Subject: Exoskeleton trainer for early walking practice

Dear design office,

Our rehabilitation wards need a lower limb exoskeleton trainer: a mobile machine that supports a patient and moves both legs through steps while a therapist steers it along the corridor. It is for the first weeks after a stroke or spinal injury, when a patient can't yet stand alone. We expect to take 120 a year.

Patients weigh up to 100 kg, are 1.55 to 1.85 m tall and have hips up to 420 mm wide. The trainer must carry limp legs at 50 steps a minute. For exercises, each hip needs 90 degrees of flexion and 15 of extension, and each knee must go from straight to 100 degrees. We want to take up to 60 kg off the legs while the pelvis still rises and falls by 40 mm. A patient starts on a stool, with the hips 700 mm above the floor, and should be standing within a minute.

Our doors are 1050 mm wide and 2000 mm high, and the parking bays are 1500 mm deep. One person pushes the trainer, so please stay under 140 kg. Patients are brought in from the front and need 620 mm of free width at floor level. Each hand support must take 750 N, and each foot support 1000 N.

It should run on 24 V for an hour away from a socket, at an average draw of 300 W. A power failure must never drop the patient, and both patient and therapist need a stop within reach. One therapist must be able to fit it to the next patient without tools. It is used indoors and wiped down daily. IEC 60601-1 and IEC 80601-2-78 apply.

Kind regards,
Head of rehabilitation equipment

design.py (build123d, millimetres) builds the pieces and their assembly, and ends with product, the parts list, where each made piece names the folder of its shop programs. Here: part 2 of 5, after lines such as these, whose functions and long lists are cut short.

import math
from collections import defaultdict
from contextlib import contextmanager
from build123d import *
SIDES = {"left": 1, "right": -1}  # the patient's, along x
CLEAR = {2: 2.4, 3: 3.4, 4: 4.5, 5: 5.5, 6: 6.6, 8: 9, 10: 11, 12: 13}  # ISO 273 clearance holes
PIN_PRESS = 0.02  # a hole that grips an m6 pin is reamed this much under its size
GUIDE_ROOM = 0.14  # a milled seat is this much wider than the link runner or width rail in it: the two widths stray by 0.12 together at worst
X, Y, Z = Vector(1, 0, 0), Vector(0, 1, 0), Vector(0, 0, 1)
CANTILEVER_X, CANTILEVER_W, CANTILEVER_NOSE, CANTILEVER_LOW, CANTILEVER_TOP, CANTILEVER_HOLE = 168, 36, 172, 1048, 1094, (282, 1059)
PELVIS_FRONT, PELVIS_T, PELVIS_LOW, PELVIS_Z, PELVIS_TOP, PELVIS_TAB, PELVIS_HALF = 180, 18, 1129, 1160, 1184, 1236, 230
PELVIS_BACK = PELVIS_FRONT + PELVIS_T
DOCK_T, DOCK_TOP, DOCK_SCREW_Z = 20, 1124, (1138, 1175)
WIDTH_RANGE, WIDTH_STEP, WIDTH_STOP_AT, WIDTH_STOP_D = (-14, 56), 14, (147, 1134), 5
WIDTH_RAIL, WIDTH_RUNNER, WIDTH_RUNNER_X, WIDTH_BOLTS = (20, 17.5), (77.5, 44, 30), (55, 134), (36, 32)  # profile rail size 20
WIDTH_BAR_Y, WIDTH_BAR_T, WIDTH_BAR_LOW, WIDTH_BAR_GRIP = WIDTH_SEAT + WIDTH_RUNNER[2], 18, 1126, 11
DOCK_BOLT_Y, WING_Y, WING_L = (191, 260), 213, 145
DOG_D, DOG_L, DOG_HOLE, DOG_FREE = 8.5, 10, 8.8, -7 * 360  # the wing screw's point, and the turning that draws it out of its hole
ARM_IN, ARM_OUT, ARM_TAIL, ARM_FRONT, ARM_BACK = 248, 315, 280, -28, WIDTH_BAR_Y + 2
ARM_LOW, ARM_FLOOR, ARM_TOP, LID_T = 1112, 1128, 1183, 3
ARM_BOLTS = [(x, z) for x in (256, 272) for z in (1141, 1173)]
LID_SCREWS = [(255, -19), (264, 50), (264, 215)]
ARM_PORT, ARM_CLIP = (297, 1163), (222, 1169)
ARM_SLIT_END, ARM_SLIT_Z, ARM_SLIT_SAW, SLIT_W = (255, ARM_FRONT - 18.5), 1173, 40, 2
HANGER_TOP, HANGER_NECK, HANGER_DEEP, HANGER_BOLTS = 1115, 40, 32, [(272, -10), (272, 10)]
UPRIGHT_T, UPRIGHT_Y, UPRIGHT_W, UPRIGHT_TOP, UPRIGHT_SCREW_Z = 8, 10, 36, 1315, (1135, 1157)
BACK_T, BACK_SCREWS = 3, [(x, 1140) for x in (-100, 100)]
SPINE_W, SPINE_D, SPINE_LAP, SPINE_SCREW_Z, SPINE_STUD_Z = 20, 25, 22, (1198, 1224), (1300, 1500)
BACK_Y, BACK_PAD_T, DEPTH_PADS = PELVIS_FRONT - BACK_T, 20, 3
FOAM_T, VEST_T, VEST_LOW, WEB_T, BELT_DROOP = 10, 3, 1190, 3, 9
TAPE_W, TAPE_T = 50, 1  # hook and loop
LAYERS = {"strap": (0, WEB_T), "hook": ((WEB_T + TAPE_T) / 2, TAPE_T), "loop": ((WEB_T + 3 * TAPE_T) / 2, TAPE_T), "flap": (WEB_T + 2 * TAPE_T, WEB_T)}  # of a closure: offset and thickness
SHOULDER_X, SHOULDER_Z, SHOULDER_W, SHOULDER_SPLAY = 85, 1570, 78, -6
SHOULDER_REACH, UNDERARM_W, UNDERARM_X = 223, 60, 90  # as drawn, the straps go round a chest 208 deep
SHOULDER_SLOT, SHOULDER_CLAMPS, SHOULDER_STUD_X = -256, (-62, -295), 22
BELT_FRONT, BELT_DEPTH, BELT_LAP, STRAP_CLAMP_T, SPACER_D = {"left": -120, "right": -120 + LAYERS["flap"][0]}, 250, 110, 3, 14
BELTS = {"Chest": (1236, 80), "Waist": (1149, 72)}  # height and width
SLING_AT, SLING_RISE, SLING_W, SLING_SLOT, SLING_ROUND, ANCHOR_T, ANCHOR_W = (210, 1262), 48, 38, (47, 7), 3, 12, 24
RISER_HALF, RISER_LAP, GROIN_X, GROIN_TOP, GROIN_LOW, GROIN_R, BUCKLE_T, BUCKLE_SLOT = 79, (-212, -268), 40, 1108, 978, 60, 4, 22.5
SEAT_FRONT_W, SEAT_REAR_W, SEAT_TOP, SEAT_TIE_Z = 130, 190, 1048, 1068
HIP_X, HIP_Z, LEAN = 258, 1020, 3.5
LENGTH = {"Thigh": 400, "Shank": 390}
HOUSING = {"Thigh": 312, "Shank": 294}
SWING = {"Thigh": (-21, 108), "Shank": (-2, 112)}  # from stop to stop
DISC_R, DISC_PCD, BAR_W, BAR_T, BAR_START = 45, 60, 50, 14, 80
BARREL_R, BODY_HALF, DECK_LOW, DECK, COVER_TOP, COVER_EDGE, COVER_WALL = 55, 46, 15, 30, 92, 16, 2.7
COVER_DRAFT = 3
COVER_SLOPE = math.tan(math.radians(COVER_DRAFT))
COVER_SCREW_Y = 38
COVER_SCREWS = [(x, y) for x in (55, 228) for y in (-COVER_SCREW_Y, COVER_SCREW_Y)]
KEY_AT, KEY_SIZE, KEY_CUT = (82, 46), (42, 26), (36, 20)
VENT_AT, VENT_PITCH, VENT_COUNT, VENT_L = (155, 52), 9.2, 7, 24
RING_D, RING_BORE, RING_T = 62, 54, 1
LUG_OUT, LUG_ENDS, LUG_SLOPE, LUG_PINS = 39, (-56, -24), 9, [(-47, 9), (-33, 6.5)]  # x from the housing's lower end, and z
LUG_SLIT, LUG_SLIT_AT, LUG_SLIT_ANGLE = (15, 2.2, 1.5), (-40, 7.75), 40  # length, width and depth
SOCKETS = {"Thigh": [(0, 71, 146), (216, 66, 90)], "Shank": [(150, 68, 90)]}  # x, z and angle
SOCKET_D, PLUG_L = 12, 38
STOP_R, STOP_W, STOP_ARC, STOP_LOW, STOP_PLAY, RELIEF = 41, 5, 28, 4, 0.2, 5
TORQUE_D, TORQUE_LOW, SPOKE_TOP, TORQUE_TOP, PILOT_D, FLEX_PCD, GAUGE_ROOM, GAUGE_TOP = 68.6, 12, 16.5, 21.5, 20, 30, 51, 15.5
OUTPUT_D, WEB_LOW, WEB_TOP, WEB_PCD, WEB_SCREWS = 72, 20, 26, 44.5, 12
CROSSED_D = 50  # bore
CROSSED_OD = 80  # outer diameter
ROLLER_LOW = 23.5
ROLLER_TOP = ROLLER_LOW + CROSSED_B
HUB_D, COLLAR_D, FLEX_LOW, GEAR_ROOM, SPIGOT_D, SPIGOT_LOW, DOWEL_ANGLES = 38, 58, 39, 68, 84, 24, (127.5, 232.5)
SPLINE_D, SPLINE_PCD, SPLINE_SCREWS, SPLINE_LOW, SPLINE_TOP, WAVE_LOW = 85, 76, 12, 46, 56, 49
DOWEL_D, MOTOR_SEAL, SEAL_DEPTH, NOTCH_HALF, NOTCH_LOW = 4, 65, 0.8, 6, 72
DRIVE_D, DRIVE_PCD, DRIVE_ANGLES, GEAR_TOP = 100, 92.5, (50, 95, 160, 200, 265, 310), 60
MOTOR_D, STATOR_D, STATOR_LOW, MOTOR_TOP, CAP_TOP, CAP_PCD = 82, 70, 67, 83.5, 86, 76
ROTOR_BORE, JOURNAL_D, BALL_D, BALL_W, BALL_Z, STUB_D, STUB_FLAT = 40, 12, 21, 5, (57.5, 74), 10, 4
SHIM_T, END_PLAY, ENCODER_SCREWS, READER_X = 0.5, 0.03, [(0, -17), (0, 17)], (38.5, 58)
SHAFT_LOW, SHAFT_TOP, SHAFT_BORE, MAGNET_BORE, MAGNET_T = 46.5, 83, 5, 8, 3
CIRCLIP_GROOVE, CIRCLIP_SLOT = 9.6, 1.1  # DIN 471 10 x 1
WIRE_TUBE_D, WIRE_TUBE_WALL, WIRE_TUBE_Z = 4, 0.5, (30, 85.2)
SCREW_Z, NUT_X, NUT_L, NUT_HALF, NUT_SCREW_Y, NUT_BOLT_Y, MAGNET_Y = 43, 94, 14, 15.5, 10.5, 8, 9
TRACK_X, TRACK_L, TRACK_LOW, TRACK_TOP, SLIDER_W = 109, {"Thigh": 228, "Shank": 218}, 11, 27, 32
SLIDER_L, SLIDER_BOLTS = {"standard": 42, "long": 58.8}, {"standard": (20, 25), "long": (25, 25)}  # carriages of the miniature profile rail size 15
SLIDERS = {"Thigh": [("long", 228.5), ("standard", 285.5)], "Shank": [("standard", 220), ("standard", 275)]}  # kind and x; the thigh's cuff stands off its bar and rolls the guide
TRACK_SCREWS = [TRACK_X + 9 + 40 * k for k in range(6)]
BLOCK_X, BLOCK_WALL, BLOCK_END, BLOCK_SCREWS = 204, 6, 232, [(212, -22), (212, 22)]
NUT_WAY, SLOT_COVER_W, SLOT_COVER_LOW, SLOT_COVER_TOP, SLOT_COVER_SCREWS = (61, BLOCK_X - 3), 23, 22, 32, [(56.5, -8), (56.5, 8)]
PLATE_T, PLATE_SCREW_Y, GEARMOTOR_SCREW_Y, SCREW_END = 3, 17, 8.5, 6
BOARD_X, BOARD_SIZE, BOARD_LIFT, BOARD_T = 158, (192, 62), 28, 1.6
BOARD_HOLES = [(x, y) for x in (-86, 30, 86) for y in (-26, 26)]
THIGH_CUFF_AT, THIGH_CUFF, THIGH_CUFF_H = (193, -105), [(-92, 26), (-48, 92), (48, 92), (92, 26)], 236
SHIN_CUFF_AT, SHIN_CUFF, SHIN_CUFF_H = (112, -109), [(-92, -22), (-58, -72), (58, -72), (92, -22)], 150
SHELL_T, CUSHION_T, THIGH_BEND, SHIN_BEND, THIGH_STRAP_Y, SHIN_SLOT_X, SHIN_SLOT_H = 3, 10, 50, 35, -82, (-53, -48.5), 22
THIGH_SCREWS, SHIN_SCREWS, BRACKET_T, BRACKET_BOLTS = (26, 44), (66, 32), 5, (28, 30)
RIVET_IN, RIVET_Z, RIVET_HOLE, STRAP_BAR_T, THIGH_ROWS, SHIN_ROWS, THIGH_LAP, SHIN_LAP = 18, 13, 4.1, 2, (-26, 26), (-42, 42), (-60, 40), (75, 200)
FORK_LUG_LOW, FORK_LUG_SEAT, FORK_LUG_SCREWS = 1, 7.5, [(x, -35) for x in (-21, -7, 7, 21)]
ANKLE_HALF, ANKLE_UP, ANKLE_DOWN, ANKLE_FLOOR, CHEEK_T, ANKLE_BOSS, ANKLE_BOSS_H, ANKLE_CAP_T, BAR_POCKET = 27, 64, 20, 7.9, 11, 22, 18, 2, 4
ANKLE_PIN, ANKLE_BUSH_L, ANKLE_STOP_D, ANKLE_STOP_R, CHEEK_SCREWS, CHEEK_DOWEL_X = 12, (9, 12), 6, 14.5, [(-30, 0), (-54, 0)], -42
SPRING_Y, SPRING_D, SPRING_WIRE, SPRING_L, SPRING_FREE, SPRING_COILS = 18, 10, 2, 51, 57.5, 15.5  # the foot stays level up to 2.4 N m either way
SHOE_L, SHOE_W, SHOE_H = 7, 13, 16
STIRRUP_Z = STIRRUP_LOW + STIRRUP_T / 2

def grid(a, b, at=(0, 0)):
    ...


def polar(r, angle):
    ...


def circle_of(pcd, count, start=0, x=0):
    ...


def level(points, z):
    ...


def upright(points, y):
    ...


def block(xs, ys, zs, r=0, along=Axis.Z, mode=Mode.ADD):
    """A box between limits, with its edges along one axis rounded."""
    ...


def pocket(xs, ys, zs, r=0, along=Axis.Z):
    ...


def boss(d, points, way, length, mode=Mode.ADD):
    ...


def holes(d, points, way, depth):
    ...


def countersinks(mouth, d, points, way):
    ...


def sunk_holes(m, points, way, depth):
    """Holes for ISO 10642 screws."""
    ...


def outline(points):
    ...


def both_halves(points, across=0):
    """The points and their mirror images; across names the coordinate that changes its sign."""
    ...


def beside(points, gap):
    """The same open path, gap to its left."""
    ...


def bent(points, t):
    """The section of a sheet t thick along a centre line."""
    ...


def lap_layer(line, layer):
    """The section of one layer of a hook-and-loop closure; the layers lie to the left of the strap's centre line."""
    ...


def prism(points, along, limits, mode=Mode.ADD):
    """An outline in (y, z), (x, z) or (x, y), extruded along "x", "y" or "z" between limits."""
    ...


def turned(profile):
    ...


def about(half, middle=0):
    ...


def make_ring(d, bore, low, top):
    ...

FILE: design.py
def make_back_spine():
    low, step_z, top, lap, back = PELVIS_TOP + 3, PELVIS_TAB + 6, SPINE_STUD_Z[1] + 15, PELVIS_BACK + SPINE_LAP, PELVIS_FRONT + SPINE_D
    with BuildPart() as spine:
        prism([(PELVIS_BACK, low), (lap, low, 3), (lap, step_z + 12, 20), (back, step_z + 42, 20), (back, top, 5), (PELVIS_FRONT, top), (PELVIS_FRONT, step_z), (PELVIS_BACK, step_z, 5.2)],
              "x", about(SPINE_W / 2))
        holes(CLEAR[8], [(0, lap, z) for z in SPINE_SCREW_Z], -Y, SPINE_LAP)
        holes(CLEAR[5], [(0, back, z) for z in SPINE_STUD_Z], -Y, SPINE_D)
    return spine.part


def make_pelvis_foot():
    front, back = PELVIS_FRONT - DOCK_T, DOCK_BOLT_Y[1] + 13
    with BuildPart() as foot:
        prism([(CANTILEVER_NOSE + 4, CANTILEVER_TOP), (back, CANTILEVER_TOP), (back, DOCK_TOP, 4), (PELVIS_FRONT, DOCK_TOP, 4.2), (PELVIS_FRONT, PELVIS_TOP + 2), (front, PELVIS_TOP + 2, 3),
               (front, DOCK_TOP - 10, 10)], "x", about(17.5))
        holes(10, [(0, y, CANTILEVER_TOP) for y in DOCK_BOLT_Y], Z, DOCK_TOP - CANTILEVER_TOP)
        holes(12, [(0, WING_Y, CANTILEVER_TOP)], Z, DOCK_TOP - CANTILEVER_TOP)
        holes(CLEAR[8], [(0, front, z) for z in DOCK_SCREW_Z], Y, DOCK_T)
    return foot.part


def width_bolts():
    return [p for x in WIDTH_RUNNER_X for p in grid(*WIDTH_BOLTS, (x, PELVIS_Z))]


def make_width_bar_left():
    """Its flange reaches under the runners: the wing screw's dog point stands in one of its holes and takes the sling's side pull in shear, and its notch ends the travel."""
    back, flange, top = WIDTH_BAR_Y + WIDTH_BAR_T, *about(WIDTH_RUNNER[1] / 2, PELVIS_Z)
    notch = (WIDTH_STOP_AT[0] - WIDTH_RANGE[1] - WIDTH_STOP_D / 2, WIDTH_STOP_AT[0] - WIDTH_RANGE[0] + WIDTH_STOP_D / 2)
    settings = [(CANTILEVER_X - w, WING_Y, WIDTH_BAR_LOW) for w in range(WIDTH_RANGE[0], WIDTH_RANGE[1] + 1, WIDTH_STEP)]
    with BuildPart() as bar:
        block((28, ARM_TAIL), (WIDTH_BAR_Y, back), (WIDTH_BAR_LOW, top))
        block((78, 194), (PELVIS_BACK + 1, WIDTH_BAR_Y), (WIDTH_BAR_LOW, flange))
        pocket(notch, (PELVIS_BACK, PELVIS_BACK + 7), (WIDTH_BAR_LOW, flange))
        pocket((ARM_IN - 0.05, ARM_TAIL), (WIDTH_BAR_Y, ARM_BACK), (WIDTH_BAR_LOW, top))
        holes(CLEAR[5], upright(width_bolts(), back), -Y, WIDTH_BAR_T)
        holes(10, upright(width_bolts(), back), -Y, WIDTH_BAR_T - WIDTH_BAR_GRIP)
        holes(CLEAR[8], upright(ARM_BOLTS, back), -Y, WIDTH_BAR_T)
        holes(4, upright([ARM_CLIP], back), -Y, 12)
        holes(DOG_HOLE, settings, Z, flange - WIDTH_BAR_LOW)
    return bar.part


def make_width_bar_right():
    return mirror(make_width_bar_left(), Plane.YZ)


def arm_plan():
    return [(ARM_IN, ARM_FRONT, 4), (ARM_OUT, ARM_FRONT, 7), (ARM_OUT, 42, 14), (ARM_TAIL, 75, 30), (ARM_TAIL, ARM_BACK, 5), (ARM_IN, ARM_BACK, 5)]


def make_pelvis_arm_left():
    across = (ARM_IN, ARM_OUT)
    with BuildPart() as arm:
        prism(arm_plan(), "z", (ARM_LOW, ARM_TOP))
        pocket(across, (42, ARM_BACK), (ARM_LOW, ARM_FLOOR + 3))
        pocket(across, about(HANGER_NECK / 2 + 0.05), (ARM_LOW, HANGER_TOP))
        pocket((ARM_IN + 14, ARM_OUT - 5), (ARM_FRONT + 8, 38), (ARM_FLOOR, ARM_TOP), 9)
        pocket((ARM_IN + 5, ARM_TAIL - 5), (58, 196), (ARM_FLOOR + 9, ARM_TOP), 9)
        pocket(about(3.5, ARM_PORT[0]), (ARM_FRONT, ARM_FRONT + 9), (ARM_TOP - 10, ARM_TOP))
        holes(8, upright([ARM_PORT], ARM_FRONT), Y, 9)
        holes(3.4, [(ARM_PORT[0], ARM_FRONT, ARM_PORT[1] - 18)], Y, 9)
        pocket((ARM_IN - ARM_SLIT_SAW, ARM_SLIT_END[0]), about(ARM_SLIT_SAW / 2, ARM_SLIT_END[1]), (ARM_SLIT_Z, ARM_SLIT_Z + SLIT_W))
        holes(ARM_SLIT_SAW, [(*ARM_SLIT_END, ARM_SLIT_Z)], Z, SLIT_W)
        holes(CLEAR[8], level(HANGER_BOLTS, ARM_FLOOR), -Z, 16)
        holes(8, upright(ARM_BOLTS, ARM_BACK), -Y, 24)
        holes(3, level(LID_SCREWS, ARM_TOP), -Z, 9)
        holes(8, [(ARM_IN, UPRIGHT_Y, z) for z in UPRIGHT_SCREW_Z], X, 14)
        holes(4, upright([ARM_CLIP], ARM_BACK), -Y, 12)
    return arm.part


def make_pelvis_arm_right():
    return mirror(make_pelvis_arm_left(), Plane.YZ)


def make_arm_lid_left():
    with BuildPart() as lid:
        prism(arm_plan(), "z", (0, LID_T))
        sunk_holes(3, level(LID_SCREWS, LID_T), -Z, LID_T)
    return lid.part


def make_arm_lid_right():
    return mirror(make_arm_lid_left(), Plane.YZ)


def make_strap_upright():
    with BuildPart() as post:
        block(about(UPRIGHT_W / 2), (ARM_LOW + 8, UPRIGHT_TOP), (0, UPRIGHT_T), 9)
        pocket(about(4.5), (ARM_TOP + 18, UPRIGHT_TOP - 10), (0, UPRIGHT_T), 4)
        holes(CLEAR[8], [(0, z, 0) for z in UPRIGHT_SCREW_Z], Z, UPRIGHT_T)
    return post.part


def sling_frame(s):
    """In the middle of an anchor's slot, with z against the pull of the riser."""
    c, n = polar(1, SLING_RISE)
    return facing((s * SLING_AT[0], UPRIGHT_Y, SLING_AT[1]), (s * c, 0, n), (n, 0, -s * c))


def make_sling_anchor():
    """The patient's weight comes into the pelvis arm here. A hand screw in the upright's slot draws it on the chest belt, at one of two heights."""
    eye, back, low = sling_frame(1), ARM_IN - UPRIGHT_T - WEB_T, UPRIGHT_SCREW_Z[0] - 11
    on_eye = lambda u, v, r: (spot(eye, (u, 0, v)).X, spot(eye, (u, 0, v)).Z, r)
    with BuildPart() as anchor:
        prism([(back - ANCHOR_T, low, 3), (back, low, 3), (*along_wing(on_eye(0, 13, 0), on_eye(-32, 13, 0), back), 12), on_eye(-32, 13, 12), on_eye(-32, -13, 12),
               (*along_wing(on_eye(0, -13, 0), on_eye(-32, -13, 0), back - ANCHOR_T), 6)], "y", about(ANCHOR_W / 2, UPRIGHT_Y))
        with BuildSketch(Plane(eye.position, x_dir=heading(eye, X), z_dir=Y)):
            SlotOverall(*SLING_SLOT)
        extrude(amount=ANCHOR_W, both=True, mode=Mode.SUBTRACT)
        fillet([e for f in anchor.faces().filter_by(Plane.XZ) for w in f.inner_wires() for e in w.edges()], SLING_ROUND)
        holes(CLEAR[8], [(back, UPRIGHT_Y, z) for z in UPRIGHT_SCREW_Z], -X, ANCHOR_T)
        holes(8, [(back, UPRIGHT_Y, BELTS["Chest"][0] - z) for z in (0, 20)], -X, ANCHOR_T + 1)
    return anchor.part


def shoulder_frame(s):
    return Pos(s * SHOULDER_X, 0, SHOULDER_Z) * Rot(0, -s * SHOULDER_SPLAY, 0)


def shoulder_clamps(s):
    """Where the shoulder strap and the underarm strap are clamped."""
    return list(zip((0, s * UNDERARM_X), SHOULDER_CLAMPS))


def shoulder_studs(s):
    return [(u, z) for x, z in shoulder_clamps(s) for u in about(SHOULDER_STUD_X, x)]


def shoulder_slots():
    for s in (-1, 1):
        with Locations(shoulder_frame(s)):
            pocket(about(UNDERARM_W / 2 + 2, s * UNDERARM_X), (-FOAM_T - VEST_T, BACK_T), about(5, SHOULDER_SLOT), 3, Axis.Y)


def make_strap_clamp():
    with BuildPart() as clamp:
        block(about(SHOULDER_W / 2), about(8), (0, STRAP_CLAMP_T), 5)
        holes(CLEAR[5], [(x, 0, 0) for x in about(SHOULDER_STUD_X)], Z, STRAP_CLAMP_T)
    return clamp.part


def back_studs():
    return [spot(shoulder_frame(s), p) for s in (-1, 1) for p in upright(shoulder_studs(s), 0)]


def make_back_plate():
    with BuildPart() as plate:
        prism(both_halves([(132, 990, 30), (132, 1200, 20), (198, 1240, 20), (198, 1340, 30), (140, 1430, 60), (140, 1540, 15)]), "y", (0, BACK_T))
        holes(CLEAR[5], upright(BACK_SCREWS, 0), Y, BACK_T)
        holes(5, [(0, 0, z) for z in SPINE_STUD_Z] + back_studs(), Y, BACK_T)  # for M5 self-clinching studs
        shoulder_slots()
        with BuildSketch(Plane.XZ):  # windows for air
            with Locations((0, 1205), (0, 1395)), GridLocations(116, 1, 2, 1):
                SlotOverall(100, 60, rotation=90)
        extrude(amount=-BACK_T, mode=Mode.SUBTRACT)
    return plate.part


# Vest and belts, of padded spacer fabric and webbing

def make_back_pad():
    with BuildPart() as pad:
        prism(both_halves([(144, 974, 40), (144, VEST_LOW)]), "y", (-BACK_PAD_T, 0))
        holes(18, upright(BACK_SCREWS, 0), -Y, BACK_PAD_T)
    return pad.part


def make_depth_pad():
    """With three, two, one or none of them, the back of the pelvis lies 97, 117, 137 or 157 behind the hip axis."""
    with BuildPart() as pad:
        block(about(118), (-BACK_PAD_T, 0), (988, 1118), 30, Axis.Y)
    return pad.part


def make_vest_foam():
    with BuildPart() as foam:
        prism(both_halves([(206, VEST_LOW, 15), (206, 1340, 30), (148, 1435, 60), (148, 1544, 30)]), "y", (-FOAM_T, 0))
        shoulder_slots()
    return foam.part


def make_vest():
    with BuildPart() as vest:
        prism(both_halves([(222, VEST_LOW, 15), (222, 1330, 60), (156, 1440, 200), (156, 1562, 30), (50, 1552, 15), (0, 1594, 45)]), "y", (-FOAM_T - VEST_T, -FOAM_T))
        shoulder_slots()
    return vest.part


SHOULDER_LOOP = [(BACK_T + WEB_T / 2, SHOULDER_SLOT), (-SHOULDER_REACH, SHOULDER_SLOT, 45), (-SHOULDER_REACH, -73, 75), (-70, -LAYERS["flap"][0], 75), (0, -LAYERS["flap"][0])]


def shoulder_lap():
    """Where the two straps of a side lie on each other, 270 long: with 100 of it left they go round a chest 290 deep."""
    slot, ribs, chest, crown, _ = SHOULDER_LOOP
    return [along_wing(slot, ribs, -166), ribs, chest, along_wing(chest, crown, -166)]


def shoulder_tape(layer):
    with BuildPart() as tape:
        prism(lap_layer(shoulder_lap(), layer), "x", about(TAPE_W / 2))
    return tape.part


def make_shoulder_strap():
    """It is clamped behind the back plate, comes over the shoulder, where it narrows, and closes on the underarm strap."""
    behind = BACK_T + WEB_T / 2
    end, corner, front, top, _ = beside([shoulder_lap()[0], *SHOULDER_LOOP[1:]], LAYERS["flap"][0])
    crown, chest = Vector(0, *top[:2]), Vector(0, *front[:2])
    slope = Plane(crown, x_dir=X, z_dir=X.cross(chest - crown))
    with BuildPart() as strap:
        prism(bent([(behind, SHOULDER_CLAMPS[0] - 23), (behind, 0, 20), top, front, corner, end], WEB_T), "x", about(SHOULDER_W / 2))
        for s in (-1, 1):
            waste = [(s * SHOULDER_W / 2, 30), (s * UNDERARM_W / 2, 100), (s * UNDERARM_W / 2, 300), (s * SHOULDER_W / 2, 300)]
            extrude(slope * outline(waste), 10, both=True, mode=Mode.SUBTRACT)
            pocket((s * UNDERARM_W / 2, s * SHOULDER_W), (2 * corner[0], -30), (2 * corner[1], -45))
        holes(CLEAR[5], upright(shoulder_studs(1), BACK_T), Y, WEB_T)
    return strap.part


def make_underarm_strap_left():
    """It is clamped behind the back plate, comes through its slot beside the ribs, and is cut to swing in to the chest."""
    slot, half = SHOULDER_LOOP[0], UNDERARM_W / 2
    middle = [(UNDERARM_X, 20), (UNDERARM_X, -30), (0, shoulder_lap()[0][0] + 4), (0, -2 * SHOULDER_REACH)]
    with BuildPart() as strap:
        prism(bent([(slot[0], SHOULDER_CLAMPS[1] - 23), (*slot, 5), *shoulder_lap()[1:]], WEB_T), "x", (-half, UNDERARM_X + half))
        prism([(x - half, y) for x, y in middle] + [(x + half, y) for x, y in middle[::-1]], "z", (2 * SHOULDER_SLOT, 0), Mode.INTERSECT)
        holes(CLEAR[5], upright(shoulder_studs(1), BACK_T), Y, WEB_T)
    return strap.part


def make_underarm_strap_right():
    return mirror(make_underarm_strap_left(), Plane.YZ)


def belt_half(name, side):
    """It runs from the back past the upright to the front; at both, the halves close by hook and loop. It steadies the trunk, and carries no weight."""
    x, front = ARM_IN - UPRIGHT_T - WEB_T / 2, BELT_FRONT[side]
    back = front + BELT_DEPTH
    with BuildPart() as belt:
        prism(bent([(-BELT_LAP, back), (x, back, 90), (x, front, 66), (-BELT_LAP, front)], WEB_T), "z", about(BELTS[name][1] / 2))
        if name == "Chest":
            holes(CLEAR[8], [(x - WEB_T / 2, 0, 0)], X, WEB_T)
        else:
            holes(SPACER_D + 0.4, [(x - WEB_T / 2, *polar(z - BELTS[name][0], SIDES[side] * (90 - BELT_DROOP))) for z in UPRIGHT_SCREW_Z], X, WEB_T)
    return belt.part


def make_chest_belt_left():
    return belt_half("Chest", "left")


def make_chest_belt_right():
    return belt_half("Chest", "right")


def make_waist_belt_left():
    return belt_half("Waist", "left")


def make_waist_belt_right():
    return belt_half("Waist", "right")


RISER_EYE = ((ANCHOR_W + WEB_T) / 2, -15)


def buckle_frame():
    """Half-way down the riser's front leg, with z up that leg."""
    top, low = Vector(0, -RISER_EYE[0], RISER_EYE[1]), Vector(0, -RISER_HALF, RISER_LAP[0])
    return facing((top + low) / 2, top - low, X)


def round_buckle_bar(way, tail):
    """A strap's end goes through the buckle's upper (1) or lower (-1) slot, and folds back on itself."""
    z, eye, end = way * BUCKLE_SLOT, -BUCKLE_T - 2 * WEB_T, -WEB_T - 0.1
    path = [(0, z, 1.6 * WEB_T), (eye, z, 1.6 * WEB_T), (eye, z + way * 9, 6), (end, z + way * 19, 6), (end, z + way * tail)]
    return [(*tuple(spot(buckle_frame(), (0, y, v)))[1:], *r) for y, v, *r in path]


def make_hip_riser():
    """Polyester webbing of 15 kN: from the back of the groin strap through the anchor's slot, in which it runs, to the buckle, round whose bar it is sewn shut."""
    eye = both_halves([(*RISER_EYE, 6), (RISER_EYE[0], (WEB_T - SLING_SLOT[1]) / 2, SLING_ROUND + WEB_T / 2)])
    with BuildPart() as riser:
        prism(bent([(RISER_HALF, RISER_LAP[1]), (RISER_HALF, RISER_LAP[0], 10), *eye, *round_buckle_bar(1, 49)], WEB_T), "x", about(SLING_W / 2))
    return riser.part


def make_groin_strap():
    """It runs under the seat, and hangs from both ends of the riser."""
    with BuildPart() as strap:
        prism(bent(both_halves([(RISER_HALF + WEB_T, GROIN_TOP), (RISER_HALF + WEB_T, GROIN_LOW, GROIN_R)]), WEB_T), "x", about(SLING_W / 2))
    return strap.part


def saddle(inset, t):
    """A layer t thick that lies inset from the groin straps, narrow between the thighs and wide under the buttocks."""
    inset += (WEB_T + t) / 2
    half, flat = RISER_HALF + WEB_T - inset, RISER_HALF - GROIN_R
    with BuildPart() as layer:
        prism(bent(both_halves([(half, SEAT_TOP), (half, GROIN_LOW + inset, GROIN_R - inset)]), t), "x", about(SEAT_REAR_W / 2))
        for s in (-1, 1):
            prism([(s * SEAT_REAR_W / 2, flat), (s * SEAT_FRONT_W / 2, -flat), (s * SEAT_FRONT_W / 2, -2 * half), (s * SEAT_REAR_W / 2, -2 * half)], "z", (GROIN_LOW, SEAT_TOP), Mode.SUBTRACT)
    return layer.part


def make_sling_seat():
    """The patient sits in it: a bound cloth panel, sewn over both groin straps."""
    return saddle(0, WEB_T)


def make_seat_pad():
    return saddle(WEB_T, CUSHION_T)


def make_seat_tie():
    """Webbing from one groin strap to the other, in front and behind: it takes the risers' outward pull."""
    with BuildPart() as tie_strap:
        block(about(GROIN_X + SLING_W / 2), about(WEB_T / 2), about(SLING_W / 2))
    return tie_strap.part


def make_buckle_tab():
    """From the front of the groin strap through the buckle's adjuster: a pull on its tail brings the patient's hip up to the drive's axis, and it is let out for a wider pelvis."""
    with BuildPart() as tab:
        prism(bent([(-RISER_HALF, RISER_LAP[1]), (-RISER_HALF, RISER_LAP[0], 10), *round_buckle_bar(-1, 100)], WEB_T), "x", about(SLING_W / 2))
    return tab.part


def belt_tail(points):
    """The free end of the chest belt, which comes round the front of its upright."""
    with BuildPart() as tail:
        prism(bent([(WEB_T / 2, -48), (WEB_T / 2, -29, 5), *points], WEB_T), "z", about(BELTS["Chest"][1] / 2 - 2))
    return tail.part


def make_belt_tail_left():
    return belt_tail([(25, -29, 20), (60, -40)])


def make_belt_tail_right():
    return belt_tail([(19.5, -29, 8), (19.5, 25)])


# Leg links

def stop_angle(link, way):
    """The key's place on the disc above a link: in the middle of the link's groove at the middle of the swing."""
    return way * sum(SWING[link]) / 2


def stop_arc(middle, angle, width, z):
    with BuildSketch(Plane.XY.offset(z)) as arc:
        SlotArc(Edge.make_three_point_arc(*(polar(STOP_R, 180 + middle + a) for a in (-angle / 2, 0, angle / 2))), width)
    return arc.sketch


def make_stop_key():
    with BuildPart() as key:
        extrude(stop_arc(0, STOP_ARC, STOP_W - 0.04, STOP_LOW), DECK_LOW + RELIEF - STOP_PLAY - STOP_LOW, dir=Z)
    return key.part


def joint_disc(x, link):
    """Pilot, screw circle and stop key's seat for the drive of the link below."""
    spots = level(circle_of(DISC_PCD, 6, x=x), 0)
    holes(OUTPUT_D, [(x, 0, BAR_T)], -Z, BAR_T - TORQUE_LOW)
    countersinks(OUTPUT_D + 1, OUTPUT_D, [(x, 0, BAR_T)], -Z)
    holes(CLEAR[6], spots, Z, BAR_T)
    holes(11, spots, Z, 4)
    holes(GAUGE_ROOM, [(x, 0, TORQUE_LOW)], -Z, 1)  # only the torque disc's rim bears
    for way in (-1, 1):  # one for each hand
        extrude(Pos(x, 0, 0) * stop_arc(stop_angle(link, way), STOP_ARC, STOP_W, STOP_LOW), BAR_T - STOP_LOW, dir=Z, mode=Mode.SUBTRACT)


HANGER_EDGE = [(-25, 34), (-85, HANGER_NECK / 2)]


def make_hip_hanger():
    to_link = leg_frame(1).inverse()
    with BuildPart() as hanger:
        prism(both_halves([*HANGER_EDGE[:1], (*HANGER_EDGE[1], 30), (-105, HANGER_NECK / 2)], 1), "z", (0, HANGER_DEEP))
        prism([(0, BAR_T), (-74, BAR_T, 36), (-92, 34), (0, 34)], "y", about(DISC_R), Mode.SUBTRACT)
        boss(2 * DISC_R, [(0, 0, 0)], Z, BAR_T)
        fillet([e for e in hanger.edges().filter_by(Axis.Z) if -40 < e.center().X < -20], 12)
        add(to_link * Solid.make_box(100, 100, 40, Plane((HIP_X - 20, -50, HANGER_TOP))), mode=Mode.SUBTRACT)  # its top is level
        add([to_link * Solid.make_cylinder(4, 23, Plane((x, y, HANGER_TOP), z_dir=-Z)) for x, y in HANGER_BOLTS], mode=Mode.SUBTRACT)
        joint_disc(0, "Thigh")
    return hanger.part


def sliding_bar(link):
    """What both bars have: a sloped top end, the seats of nut block and rail, and their screws."""
    prism([(BAR_START, 0), (BAR_START + 8, 0), (BAR_START, 8)], "y", about(BAR_W / 2), Mode.SUBTRACT)
    pocket((NUT_X - 0.05, NUT_X + NUT_L + 0.05), about(BAR_W / 2), (TRACK_LOW, BAR_T))
    pocket((NUT_X, TRACK_X + TRACK_L[link] + 4), about(7.55), (TRACK_LOW, BAR_T), 3.5)
    holes(3, [(x, 0, TRACK_LOW) for x in TRACK_SCREWS], -Z, 8)
    sunk_holes(5, [(NUT_X + NUT_L / 2, y, 0) for y in about(NUT_BOLT_Y)], Z, TRACK_LOW)


def make_thigh_bar():
    knee = LENGTH["Thigh"]
    with BuildPart() as bar:
        block((BAR_START, knee), about(BAR_W / 2), (0, BAR_T))
        boss(2 * DISC_R, [(knee, 0, 0)], Z, BAR_T)
        fillet([e for e in bar.edges().filter_by(Axis.Z) if knee - DISC_R < e.center().X < knee], 4.5)
        sliding_bar("Thigh")
        joint_disc(knee, "Shank")
        holes(5, [(THIGH_CUFF_AT[0] + x, y, 0) for x, y in grid(*BRACKET_BOLTS)], Z, BAR_T)
    return bar.part


def ankle_seats(x, z, pin_hole):
    """What bar and cheek share, round the stirrup's middle at z: its room, the bush seats, the holes of stop pin and dowel, and the channels of springs and shoes."""
    half, seat = SHOE_W / 2 + 0.1, x - SHOE_L - SPRING_L
    prism(both_halves([(x + ANKLE_DOWN, 30), (x - 14, 30), (x - 22, 10, 4)], 1), "z", about(STIRRUP_Z - ANKLE_FLOOR, z), Mode.SUBTRACT)
    holes(ANKLE_PIN + 2, [(x, 0, z - 20)], Z, 40)
    holes(pin_hole, [(x + u, 0, z - 20) for u in (ANKLE_STOP_R, CHEEK_DOWEL_X)], Z, 40)
    for y in about(SPRING_Y):
        for start, height in ((seat, SPRING_D + 2), (x - 20, SHOE_H)):
            prism([(start, y - half, 1.6), (x, y - half, half - 0.15), (x, y + half, half - 0.15), (start, y + half, 1.6)], "z", about(height / 2 + 0.1, z), Mode.SUBTRACT)

def make_shank_bar():
    ankle, room = LENGTH["Shank"], (ANKLE_FLOOR, BAR_T)
    with BuildPart() as bar:
        prism(both_halves([(BAR_START, BAR_W / 2), (ankle - ANKLE_UP - 6, BAR_W / 2, 10), (ankle - ANKLE_UP, ANKLE_HALF, 10), (ankle + ANKLE_DOWN, ANKLE_HALF, 12)], 1), "z", (0, BAR_T))
        sliding_bar("Shank")
        ankle_seats(ankle, STIRRUP_Z, ANKLE_STOP_D - PIN_PRESS)
        holes(5, [(ankle + x, y, 0) for x, y in CHEEK_SCREWS], Z, BAR_T)
        for xs in ((200, 230), (ankle - 62, ankle - 24)):
            pocket(xs, about(11), (0, BAR_POCKET), 3.5)
        holes(3.4, [(255 + 11 * k, y, 0) for k in range(6) for y in (-15, 0, 15)], Z, 1)  # length marks
    return bar.part


def housing_plan(link, inset=0):
    with BuildSketch() as plan:
        Circle(BARREL_R - inset)
        with Locations(((HOUSING[link] - BODY_HALF) / 2, 0)):
            SlotCenterToCenter(HOUSING[link] - BODY_HALF, 2 * (BODY_HALF - inset))
        fillet([v for v in plan.vertices() if 0 < v.X < BARREL_R], 70 + inset)
    return plan.sketch


def stop_groove(link):
    """The arc in which the stop key runs, under the disc where no finger reaches; its ends are the ends of the swing."""
    return stop_arc(0, SWING[link][1] - SWING[link][0] + STOP_ARC - 2 * math.degrees((STOP_PLAY + 0.02) / STOP_R), STOP_W + 2 * STOP_PLAY, DECK_LOW)


def drive_screws():
    return [polar(DRIVE_PCD / 2, a) for a in DRIVE_ANGLES]


def housing_dowels():
    return [polar(DRIVE_PCD / 2, a) for a in DOWEL_ANGLES]


def slider_screws(link):
    return [p for kind, x in SLIDERS[link] for p in grid(*SLIDER_BOLTS[kind], (x, 0))]


def board_posts():
    return [(BOARD_X + x, y) for x, y in BOARD_HOLES]


def chassis(link):
    end, channel = HOUSING[link], about((SLIDER_W + GUIDE_ROOM) / 2)
    lug = [end + x for x in LUG_ENDS]
    with BuildPart() as plate:
        extrude(Pos(0, 0, DECK_LOW) * housing_plan(link), DECK - DECK_LOW)
        for s in (-1, 1):  # lugs beside the bar, which meets them only under overload, and pockets for lightness
            block(lug, (s * (BAR_W / 2 + 0.5), s * LUG_OUT), (1, DECK_LOW), 3)
            holes(6, [(end + x, s * LUG_OUT, z) for x, z in LUG_PINS], Y * -s, LUG_OUT - BAR_W / 2)
            with BuildSketch(Plane.XZ.offset(-s * LUG_OUT)) as slit:
                with Locations((end + LUG_SLIT_AT[0], LUG_SLIT_AT[1])):
                    SlotOverall(*LUG_SLIT[:2], rotation=LUG_SLIT_ANGLE)
            extrude(slit.sketch, LUG_SLIT[2], both=True, mode=Mode.SUBTRACT)
            pocket((140, 180), (s * 21, s * 41), (DECK_LOW + 3, DECK), 6)
        prism([(lug[0], 1), (lug[0] + LUG_SLOPE, 1), (lug[0], 1 + LUG_SLOPE)], "y", about(LUG_OUT), Mode.SUBTRACT)
        holes(SPIGOT_D, [(0, 0, DECK)], -Z, DECK - ROLLER_LOW)
        countersinks(SPIGOT_D + 1, SPIGOT_D, [(0, 0, DECK)], -Z)
        holes(DOWEL_D - PIN_PRESS, level(housing_dowels(), DECK), -Z, 8)
        holes(OUTPUT_D + 1, [(0, 0, DECK)], -Z, DECK)
        holes(OUTPUT_D + 6, [(0, 0, DECK_LOW)], Z, RELIEF)
        extrude(stop_groove(link), RELIEF, dir=Z, mode=Mode.SUBTRACT)
        pocket((30, READER_X[1] + 0.1), about(6.1), (DECK_LOW, DECK_LOW + RELIEF), 3.2)
        holes(6.6, [(READER_X[1] - 4, 0, DECK)], -Z, DECK)
        pocket((70, end), channel, (DECK_LOW, TRACK_TOP))  # its walls stop a runner that slips under peak load, and spare its screws
        pocket(NUT_WAY, channel, (DECK_LOW, DECK), 4.5)
        holes(4, level(drive_screws() + BLOCK_SCREWS, DECK), -Z, 9.5)
        holes(3, level(board_posts() + SLOT_COVER_SCREWS, DECK), -Z, 9)
        sunk_holes(3, level(slider_screws(link), DECK), -Z, DECK - TRACK_TOP)
        holes(CLEAR[3], level(COVER_SCREWS, DECK_LOW), Z, DECK)
        holes(6.5, level(COVER_SCREWS, DECK_LOW), Z, 3.5)
        if link == "Shank":
            holes(6, [(SHIN_CUFF_AT[0] + x, s * y, DECK) for x, y in FORK_LUG_SCREWS for s in (-1, 1)], -Z, DECK - DECK_LOW)  # one row for each hand
    return plate.part


def make_thigh_chassis():
    return chassis("Thigh")


def make_shank_chassis():
    return chassis("Shank")


def cover_body(link, inset, skirt=0):
    """The cover's skin, or the room inside it: level over the drive, then sweeping in toward the lower end."""
    end, top, low = HOUSING[link], COVER_TOP - inset, DECK - skirt
    with BuildPart() as body:
        extrude(Pos(0, 0, low) * housing_plan(link, inset), COVER_TOP)
        draft([f for f in body.faces() if abs(f.normal_at().Z) < 0.1], Plane.XY.offset(DECK), COVER_DRAFT)
        prism([(-60, low), (-60, top), (end - 95, top, 1600 - inset), (end + 5, top - 9), (end + 5, low)], "y", about(60), Mode.INTERSECT)
        walls = [f for f in body.faces() if abs(f.normal_at().Z) < 0.1]
        fillet({e for f in walls for e in f.edges() if e.bounding_box().min.Z > DECK + 20}, COVER_EDGE - inset)
    return body.part


def on_wall(x, z, angle):
    """A frame on a cover's skin, with z outward: round the barrel (x = 0) or on a flank."""
    out = Vector(polar(1, angle))
    reach = (BODY_HALF if x else BARREL_R) - (z - DECK) * COVER_SLOPE
    return facing(Vector(x, 0, z) + out * reach, out + Z * COVER_SLOPE, Z.cross(out))


def cover(link):
    skin, room, front = cover_body(link, 0, -0.3), cover_body(link, COVER_WALL), (-BODY_HALF, 0)
    with BuildPart() as shell:
        add(skin)
        add(room, mode=Mode.SUBTRACT)
        for socket in (on_wall(*at) for at in SOCKETS[link]):
            holes(SOCKET_D + 0.2, [spot(socket, Z)], heading(socket, -Z), 6)
        pocket(about(KEY_CUT[0] / 2, KEY_AT[0]), front, about(KEY_CUT[1] / 2, KEY_AT[1]), 2, Axis.Y)
        for k in range(VENT_COUNT):
            pocket(about(1.25, VENT_AT[0] + k * VENT_PITCH), front, about(VENT_L / 2, VENT_AT[1]), 1.2, Axis.Y)
    return shell.part


def make_thigh_cover_left():
    return cover("Thigh")


def make_thigh_cover_right():
    return mirror(cover("Thigh"), Plane.XZ)


def make_shank_cover_left():
    return cover("Shank")


def make_shank_cover_right():
    return mirror(cover("Shank"), Plane.XZ)


COVER_BLOCK = [(-5, 0), *((BODY_HALF - COVER_WALL - COVER_SCREW_Y - z * COVER_SLOPE, z) for z in (0, 16)), (-5, 16)]


def make_cover_block():
    with BuildPart() as lug:
        prism(COVER_BLOCK, "x", about(6))
        holes(4, [(0, 0, 0)], Z, 8)
    return lug.part


def make_joint_ring():
    return make_ring(RING_D, RING_BORE, 0, RING_T)


# Joint drive. Profiles are (diameter, z, chamfer).

TORQUE_DISC = [(PILOT_D, TORQUE_LOW, 0.3), (TORQUE_D, TORQUE_LOW, 0.3), (TORQUE_D, SPOKE_TOP, 0.3), (HUB_D, SPOKE_TOP), (HUB_D, TORQUE_TOP, 0.3), (PILOT_D, TORQUE_TOP, 0.5)]
BEARING_PLATE = [(TORQUE_D + 0.4, TORQUE_LOW + 0.2), (OUTPUT_D - 0.07, TORQUE_LOW + 0.2, 0.3), (OUTPUT_D - 0.07, ROLLER_LOW - 0.5, 0.4), (COLLAR_D, ROLLER_LOW - 0.5), (COLLAR_D, ROLLER_LOW),
                 (CROSSED_D, ROLLER_LOW), (CROSSED_D, WEB_TOP, 0.4), (HUB_D + 1, WEB_TOP), (HUB_D + 1, WEB_LOW), (GAUGE_ROOM, WEB_LOW), (GAUGE_ROOM, SPOKE_TOP), (TORQUE_D + 0.4, SPOKE_TOP)]
BEARING_SLEEVE = [(HUB_D + 0.08, WEB_TOP, 0.3), (CROSSED_D, WEB_TOP, 0.4), (CROSSED_D, ROLLER_TOP), (COLLAR_D, ROLLER_TOP, 0.3), (COLLAR_D, FLEX_LOW - 0.2, 0.3), (HUB_D + 0.08, FLEX_LOW - 0.2, 0.5)]
OUTPUT_HUB = [(0, 17), (PILOT_D - 0.03, 17, 0.5), (PILOT_D - 0.03, TORQUE_TOP), (HUB_D, TORQUE_TOP, 0.4), (HUB_D, FLEX_LOW, 0.3), (PILOT_D - 0.03, FLEX_LOW), (PILOT_D - 0.03, FLEX_LOW + 3, 0.5),
              (0, FLEX_LOW + 3)]
GEAR_HOUSING = [(CROSSED_OD, SPIGOT_LOW, 0.5), (SPIGOT_D - 0.07, SPIGOT_LOW, 0.4), (SPIGOT_D - 0.07, DECK),  # one bore holds both halves of the bearing's outer ring
                (DRIVE_D, DECK, 0.4), (DRIVE_D, GEAR_TOP, 0.4), (SPLINE_D, GEAR_TOP, 0.5), (SPLINE_D, SPLINE_LOW), (GEAR_ROOM + 2.4, SPLINE_LOW),
                (GEAR_ROOM + 2.4, SPLINE_LOW - SEAL_DEPTH), (GEAR_ROOM, SPLINE_LOW - SEAL_DEPTH), (GEAR_ROOM, ROLLER_TOP, 0.3), (CROSSED_OD, ROLLER_TOP)]
MOTOR_HOUSING = [(18, SPLINE_TOP + SEAL_DEPTH), (MOTOR_SEAL + 2.4, SPLINE_TOP + SEAL_DEPTH), (MOTOR_SEAL + 2.4, SPLINE_TOP + 0.1), (SPLINE_D - 0.01, SPLINE_TOP + 0.1, 0.5),
                 (SPLINE_D - 0.01, GEAR_TOP), (DRIVE_D, GEAR_TOP, 0.3), (DRIVE_D, GEAR_TOP + 3, 0.3), (MOTOR_D, GEAR_TOP + 3),  # the spigot is h5 in the circular spline's own H6 bore
                 (MOTOR_D, MOTOR_TOP, 0.3), (STATOR_D + 0.05, MOTOR_TOP, 0.4), (STATOR_D + 0.05, STATOR_LOW), (STATOR_D - 2.5, STATOR_LOW), (STATOR_D - 2.5, GEAR_TOP + 1.4),
                 (BALL_D, GEAR_TOP + 1.4, 0.3), (BALL_D, BALL_Z[0]), (18, BALL_Z[0])]
MOTOR_CAP = [(BALL_D, BALL_Z[1], 0.4), (28, BALL_Z[1], 0.4), (28, MOTOR_TOP - 1), (STATOR_D, MOTOR_TOP - 1, 0.3), (STATOR_D, MOTOR_TOP), (MOTOR_D + 3, MOTOR_TOP, 0.3), (MOTOR_D + 3, CAP_TOP, 0.3),
             (18, CAP_TOP, 0.3), (18, BALL_Z[1] + BALL_W + SHIM_T + END_PLAY), (BALL_D, BALL_Z[1] + BALL_W + SHIM_T + END_PLAY)]
ROTOR_SHAFT = [(0, SHAFT_LOW), (STUB_D + 0.01, SHAFT_LOW, 0.4), (STUB_D + 0.01, SPLINE_TOP), (JOURNAL_D, SPLINE_TOP, 0.3), (JOURNAL_D, BALL_Z[0] + BALL_W), (14.5, BALL_Z[0] + BALL_W),  # stub m5, journals k5
               (14.5, STATOR_LOW - 3), (43, STATOR_LOW - 3), (43, STATOR_LOW - 2), (ROTOR_BORE - 0.04, STATOR_LOW - 2), (ROTOR_BORE - 0.04, BALL_Z[1] - 0.5, 0.5), (14.5, BALL_Z[1] - 0.5),
               (14.5, BALL_Z[1]), (JOURNAL_D, BALL_Z[1]), (JOURNAL_D, SHAFT_TOP - MAGNET_T, 0.5), (MAGNET_BORE - 0.12, SHAFT_TOP - MAGNET_T), (MAGNET_BORE - 0.12, SHAFT_TOP, 0.3), (0, SHAFT_TOP)]


def output_dowels():
    return circle_of(FLEX_PCD, 3, 30)


def make_torque_disc():
    """It lies between the gear and the bearing plate, so its spokes carry the torque and nothing else."""
    with BuildPart() as disc:
        turned(TORQUE_DISC)
        with BuildSketch(Plane.XY.offset(TORQUE_LOW)):  # six windows leave the spokes, whose shear the strain gauges read
            for k in range(6):
                SlotArc(Edge.make_three_point_arc(*(polar(22.6, 60 * k + a) for a in (11, 30, 49))), 5)
        extrude(amount=TORQUE_TOP, mode=Mode.SUBTRACT)
        holes(CLEAR[6], level(circle_of(DISC_PCD, 6), TORQUE_LOW), Z, 10)
        holes(5, level(circle_of(FLEX_PCD, 6), TORQUE_LOW), Z, 10)
        holes(DOWEL_D, level(output_dowels(), TORQUE_LOW), Z, 10)
    return disc.part


def make_bearing_plate():
    """The link's disc is centred on it and screwed to it: the leg's weight and sideways moment pass from here straight into the bearing."""
    with BuildPart() as plate:
        turned(BEARING_PLATE)
        holes(6, level(circle_of(DISC_PCD, 6), SPOKE_TOP), Z, ROLLER_LOW - SPOKE_TOP)
        holes(CLEAR[3], level(circle_of(WEB_PCD, WEB_SCREWS, 15), WEB_LOW), Z, WEB_TOP - WEB_LOW)
    return plate.part


def make_bearing_sleeve():
    """With the bearing plate it clamps the inner ring. The output hub turns freely in it, in a gap that holds the grease back."""
    with BuildPart() as sleeve:
        turned(BEARING_SLEEVE)
        holes(3, level(circle_of(WEB_PCD, WEB_SCREWS, 15), WEB_TOP), Z, FLEX_LOW - WEB_TOP)
    return sleeve.part


def make_output_hub():
    with BuildPart() as hub:
        turned(OUTPUT_HUB)
        holes(CLEAR[5], level(circle_of(FLEX_PCD, 6), FLEX_LOW), -Z, FLEX_LOW - TORQUE_TOP)
        holes(DOWEL_D - PIN_PRESS, level(output_dowels(), FLEX_LOW), -Z, FLEX_LOW - TORQUE_TOP)
        holes(WIRE_TUBE_D + 0.1, [(0, 0, TORQUE_LOW)], Z, SHAFT_LOW - TORQUE_LOW)
    return hub.part


def make_gear_housing():
    with BuildPart() as housing:
        turned(GEAR_HOUSING)
        holes(CLEAR[4], level(drive_screws(), DECK), Z, GEAR_TOP - DECK)
        holes(DOWEL_D + PIN_PRESS, level(housing_dowels(), DECK), Z, 8)
        holes(3, level(circle_of(SPLINE_PCD, SPLINE_SCREWS), SPLINE_LOW), -Z, SPLINE_LOW - ROLLER_TOP)
    return housing.part


def make_motor_housing():
    with BuildPart() as housing:
        turned(MOTOR_HOUSING)
        holes(CLEAR[4], level(drive_screws(), GEAR_TOP), Z, 3)
        holes(3, level(circle_of(CAP_PCD, 4, 45), MOTOR_TOP), -Z, 9)
        pocket((STATOR_D / 2 - 2, MOTOR_D / 2 + 1), about(NOTCH_HALF), (NOTCH_LOW, MOTOR_TOP))  # way out for the phase leads
    return housing.part


def make_motor_cap():
    with BuildPart() as cap:
        turned(MOTOR_CAP)
        sunk_holes(3, level(circle_of(CAP_PCD, 4, 45), CAP_TOP), -Z, CAP_TOP - MOTOR_TOP)
        holes(2, level(ENCODER_SCREWS, CAP_TOP), -Z, CAP_TOP - MOTOR_TOP + 1)
    return cap.part


def make_rotor_shaft():
    """Its steel is austenitic, so that it doesn't short the encoder's magnet."""
    with BuildPart() as shaft:
        turned(ROTOR_SHAFT)
        add(make_ring(JOURNAL_D, CIRCLIP_GROOVE, WAVE_LOW - CIRCLIP_SLOT, WAVE_LOW), mode=Mode.SUBTRACT)
        pocket((STUB_FLAT, JOURNAL_D), about(JOURNAL_D), (SHAFT_LOW, SPLINE_TOP))  # flat that drives the wave generator
        holes(SHAFT_BORE, [(0, 0, SHAFT_LOW)], Z, SHAFT_TOP - SHAFT_LOW)
    return shaft.part


def make_wire_tube():
    """It keeps the torque sensor's wires off the turning shaft."""
    return make_ring(WIRE_TUBE_D, WIRE_TUBE_D - 2 * WIRE_TUBE_WALL, *WIRE_TUBE_Z)


# Length slide

def make_nut_block():
    with BuildPart() as nut_block:
        block((NUT_X, NUT_X + NUT_L), about(NUT_HALF), (TRACK_LOW, SCREW_Z + 12), 1, Axis.X)
        holes(14, [(NUT_X, 0, SCREW_Z)], X, NUT_L)
        pocket((NUT_X, NUT_X + 3.7), about(SLOT_COVER_W / 2 + 0.6), (SLOT_COVER_LOW - 4.5, SLOT_COVER_TOP), 2.1, Axis.X)
        holes(3, [(NUT_X, y, SCREW_Z) for y in about(NUT_SCREW_Y)], X, NUT_L)
        pocket((NUT_X, NUT_X + NUT_L), about(SLOT_COVER_W / 2 + 0.6), (SLOT_COVER_LOW - 1, SLOT_COVER_TOP + 1), 2.1, Axis.X)
        holes(5, [(NUT_X + NUT_L / 2, y, TRACK_LOW) for y in about(NUT_BOLT_Y)], Z, SLOT_COVER_LOW - TRACK_LOW)
        holes(6.1, [(NUT_X + NUT_L / 2, MAGNET_Y, SCREW_Z + 12)], -Z, 3)
    return nut_block.part


def make_slot_cover():
    """It shuts the nut block's way through the chassis, but for a slit of 4.5 at each side, and the nut block runs round it. Its ramp lifts a fingertip out ahead of the bar."""
    start, end = NUT_WAY[0] + 0.2, NUT_WAY[1] - 2.5
    with BuildPart() as strip:
        prism([(start - 8.5, DECK), (start, DECK), (start, SLOT_COVER_LOW - 6), (start + 6, SLOT_COVER_LOW, 5.2), (end, SLOT_COVER_LOW), (end, DECK), (end + 5, DECK), (end + 5, SLOT_COVER_TOP),
               (start - 8.5, SLOT_COVER_TOP)], "y", about(SLOT_COVER_W / 2))
        pocket((READER_X[0], READER_X[1]), about(4), (DECK, SLOT_COVER_TOP), 3.2)
        holes(CLEAR[3], level(SLOT_COVER_SCREWS, DECK), Z, SLOT_COVER_TOP - DECK)
    return strip.part


def make_screw_block():
    with BuildPart() as screw_block:
        block((BLOCK_X, BLOCK_END), about(27), (DECK, SCREW_Z + 11), 2)
        pocket((BLOCK_X + BLOCK_WALL, BLOCK_END + 10), about(12.6), (DECK, SCREW_Z + 11), 4.2)
        holes(CLEAR[4], level(BLOCK_SCREWS, DECK), Z, 30)
        holes(8, level(BLOCK_SCREWS, DECK + 18), Z, 10)
        holes(SCREW_END + 0.2, [(BLOCK_X, 0, SCREW_Z)], X, BLOCK_WALL)
        holes(3, [(BLOCK_END, y, SCREW_Z) for y in about(PLATE_SCREW_Y)], -X, 9)
    return screw_block.part


def make_motor_plate():
    with BuildPart() as plate:
        block((0, PLATE_T), about(23), about(11), 3, Axis.X)
        holes(7.2, [(0, 0, 0)], X, PLATE_T)
        holes(CLEAR[3], [(0, y, 0) for y in about(PLATE_SCREW_Y)], X, PLATE_T)
        sunk_holes(3, [(0, y, 0) for y in about(GEARMOTOR_SCREW_Y)], X, PLATE_T)
    return plate.part


# Cuffs: x outward, y to the rear, z along the limb

def cuff_line(points, r):
    return [points[0], *((*p, r) for p in points[1:-1]), points[-1]]


def cuff_layer(line, t, height, corner, screws_at, hole):
    with BuildPart() as layer:
        prism(bent(line, t), "z", about(height / 2))
        ends = [Vector(*p, z) for p in (line[0], line[-1]) for z in about(height / 2)]
        fillet([e for e in layer.edges() if any((e.center() - p).length < 0.01 for p in ends)], corner)
        holes(hole, upright(screws_at, line[1][1] - t / 2), Y, t)
    return layer.part


def wing_frame(points, s, inward=RIVET_IN):
    """On the outside of a shell's outer (1) or inner (-1) wing, inward from its edge: z outward, x along the limb."""
    root, tip = (Vector(p) for p in points[::s][2:])
    along = (tip - root).normalized()
    out = Z.cross(along) * math.copysign(1, Z.cross(along).X * s)
    return facing(tip - along * inward + out * (SHELL_T / 2), out, Z)


def rivet_holes(wing, rows):
    holes(RIVET_HOLE, [spot(wing, (x, 0, -SHELL_T)) for row in rows for x in about(RIVET_Z, row)], heading(wing, Z), SHELL_T + WEB_T)


def shin_screws():
    return [p for z in SHIN_ROWS for p in grid(*SHIN_SCREWS, (0, z))]


def make_strap_bar():
    """Two rivets clamp a strap's end between it and the shell."""
    with BuildPart() as bar:
        block(about(RIVET_Z + 10), about(8), (0, STRAP_BAR_T), 4)
        holes(RIVET_HOLE, [(x, 0, 0) for x in about(RIVET_Z)], Z, STRAP_BAR_T)
    return bar.part


def make_thigh_shell():
    blank = cuff_layer(cuff_line(THIGH_CUFF, THIGH_BEND), SHELL_T, THIGH_CUFF_H, 50, grid(*THIGH_SCREWS), CLEAR[5])
    with BuildPart() as shell:
        add(blank)
        for s in (-1, 1):
            rivet_holes(wing_frame(THIGH_CUFF, s), THIGH_ROWS)
    return shell.part


def make_thigh_pad():
    return cuff_layer(beside(cuff_line(THIGH_CUFF, THIGH_BEND), -(SHELL_T + CUSHION_T) / 2), CUSHION_T, THIGH_CUFF_H + 8, 50, grid(*THIGH_SCREWS), 12)


def make_shin_shell():
    blank = cuff_layer(cuff_line(SHIN_CUFF, SHIN_BEND), SHELL_T, SHIN_CUFF_H, 30, shin_screws(), CLEAR[5])
    with BuildPart() as shell:
        add(blank)
        rivet_holes(wing_frame(SHIN_CUFF, 1), SHIN_ROWS)
    return shell.part


def make_shin_pad():
    return cuff_layer(beside(cuff_line(SHIN_CUFF, SHIN_BEND), (SHELL_T + CUSHION_T) / 2), CUSHION_T, SHIN_CUFF_H + 8, 30, shin_screws(), 12)


def along_wing(a, b, x):
    """The point at x on the line from a to b."""
    return x, a[1] + (b[1] - a[1]) * (x - a[0]) / (b[0] - a[0])


def make_thigh_strap():
    """From the shell's inner wing round the front of the thigh, where it closes on the flap."""
    a, b, _, _ = beside(THIGH_CUFF, (SHELL_T + WEB_T) / 2)
    with BuildPart() as strap:
        prism(bent([(THIGH_LAP[1] + 5, THIGH_STRAP_Y), (-122, THIGH_STRAP_Y, 50), (*along_wing(a, b, -122), 40), along_wing(a, b, -68)], WEB_T), "z", about(52))
        rivet_holes(wing_frame(THIGH_CUFF, -1), THIGH_ROWS)
    return strap.part


def make_thigh_flap():
    _, _, c, d = beside(THIGH_CUFF, (SHELL_T + WEB_T) / 2)
    front = THIGH_STRAP_Y + LAYERS["flap"][0]
    with BuildPart() as flap:
        prism(bent([along_wing(c, d, 68), (*along_wing(c, d, 97.5), 8), (97.5, front, 55), (THIGH_LAP[0] - 5, front)], WEB_T), "z", about(52))
        rivet_holes(wing_frame(THIGH_CUFF, 1), THIGH_ROWS)
    return flap.part


def make_thigh_strap_tail():
    with BuildPart() as tail:
        block((0, 176), (-WEB_T, 0), about(45), 8, Axis.Y)
    return tail.part


def make_thigh_strap_tab():
    """The strap's pull tab, which lies across the front of the cover."""
    with BuildPart() as tab:
        block((0, 192), (-WEB_T, 0), about(3.5), 2, Axis.Y)
    return tab.part


def make_shin_strap():
    """From the shell's outer wing round the calf to the shin plate, where it closes."""
    a, b, c, d = beside(cuff_line(SHIN_CUFF, SHIN_BEND), -(SHELL_T + WEB_T) / 2)
    front = b[1] - BRACKET_T - 2 * TAPE_T
    corner = b[0] + (b[0] - a[0]) * (front - b[1]) / (b[1] - a[1])
    with BuildPart() as strap:
        prism(bent([along_wing(c, d, 74), (*along_wing(c, d, 100), 20), (100, 52, 50), (-103, 52, 46), (*along_wing(a, b, -103), 25), (corner, front, 30), (190, front)], WEB_T), "z", about(25))
        fillet(strap.edges().filter_by(Axis.Y).group_by(Axis.X)[-1], 24)
        rivet_holes(wing_frame(SHIN_CUFF, 1), [0])
    return strap.part


def make_cuff_bracket():
    x, y = -THIGH_CUFF_AT[1] - BRACKET_T / 2, THIGH_CUFF[1][1] + (SHELL_T + BRACKET_T) / 2
    with BuildPart() as bracket:
        prism(bent([(x, -24), (x, y, 42.5), (-25, y)], BRACKET_T), "z", about(32))
        sunk_holes(5, [(x - BRACKET_T / 2, v, u) for u, v in grid(*BRACKET_BOLTS)], X, BRACKET_T)
        holes(5, upright(grid(*THIGH_SCREWS), y - BRACKET_T / 2), Y, BRACKET_T)
    return bracket.part
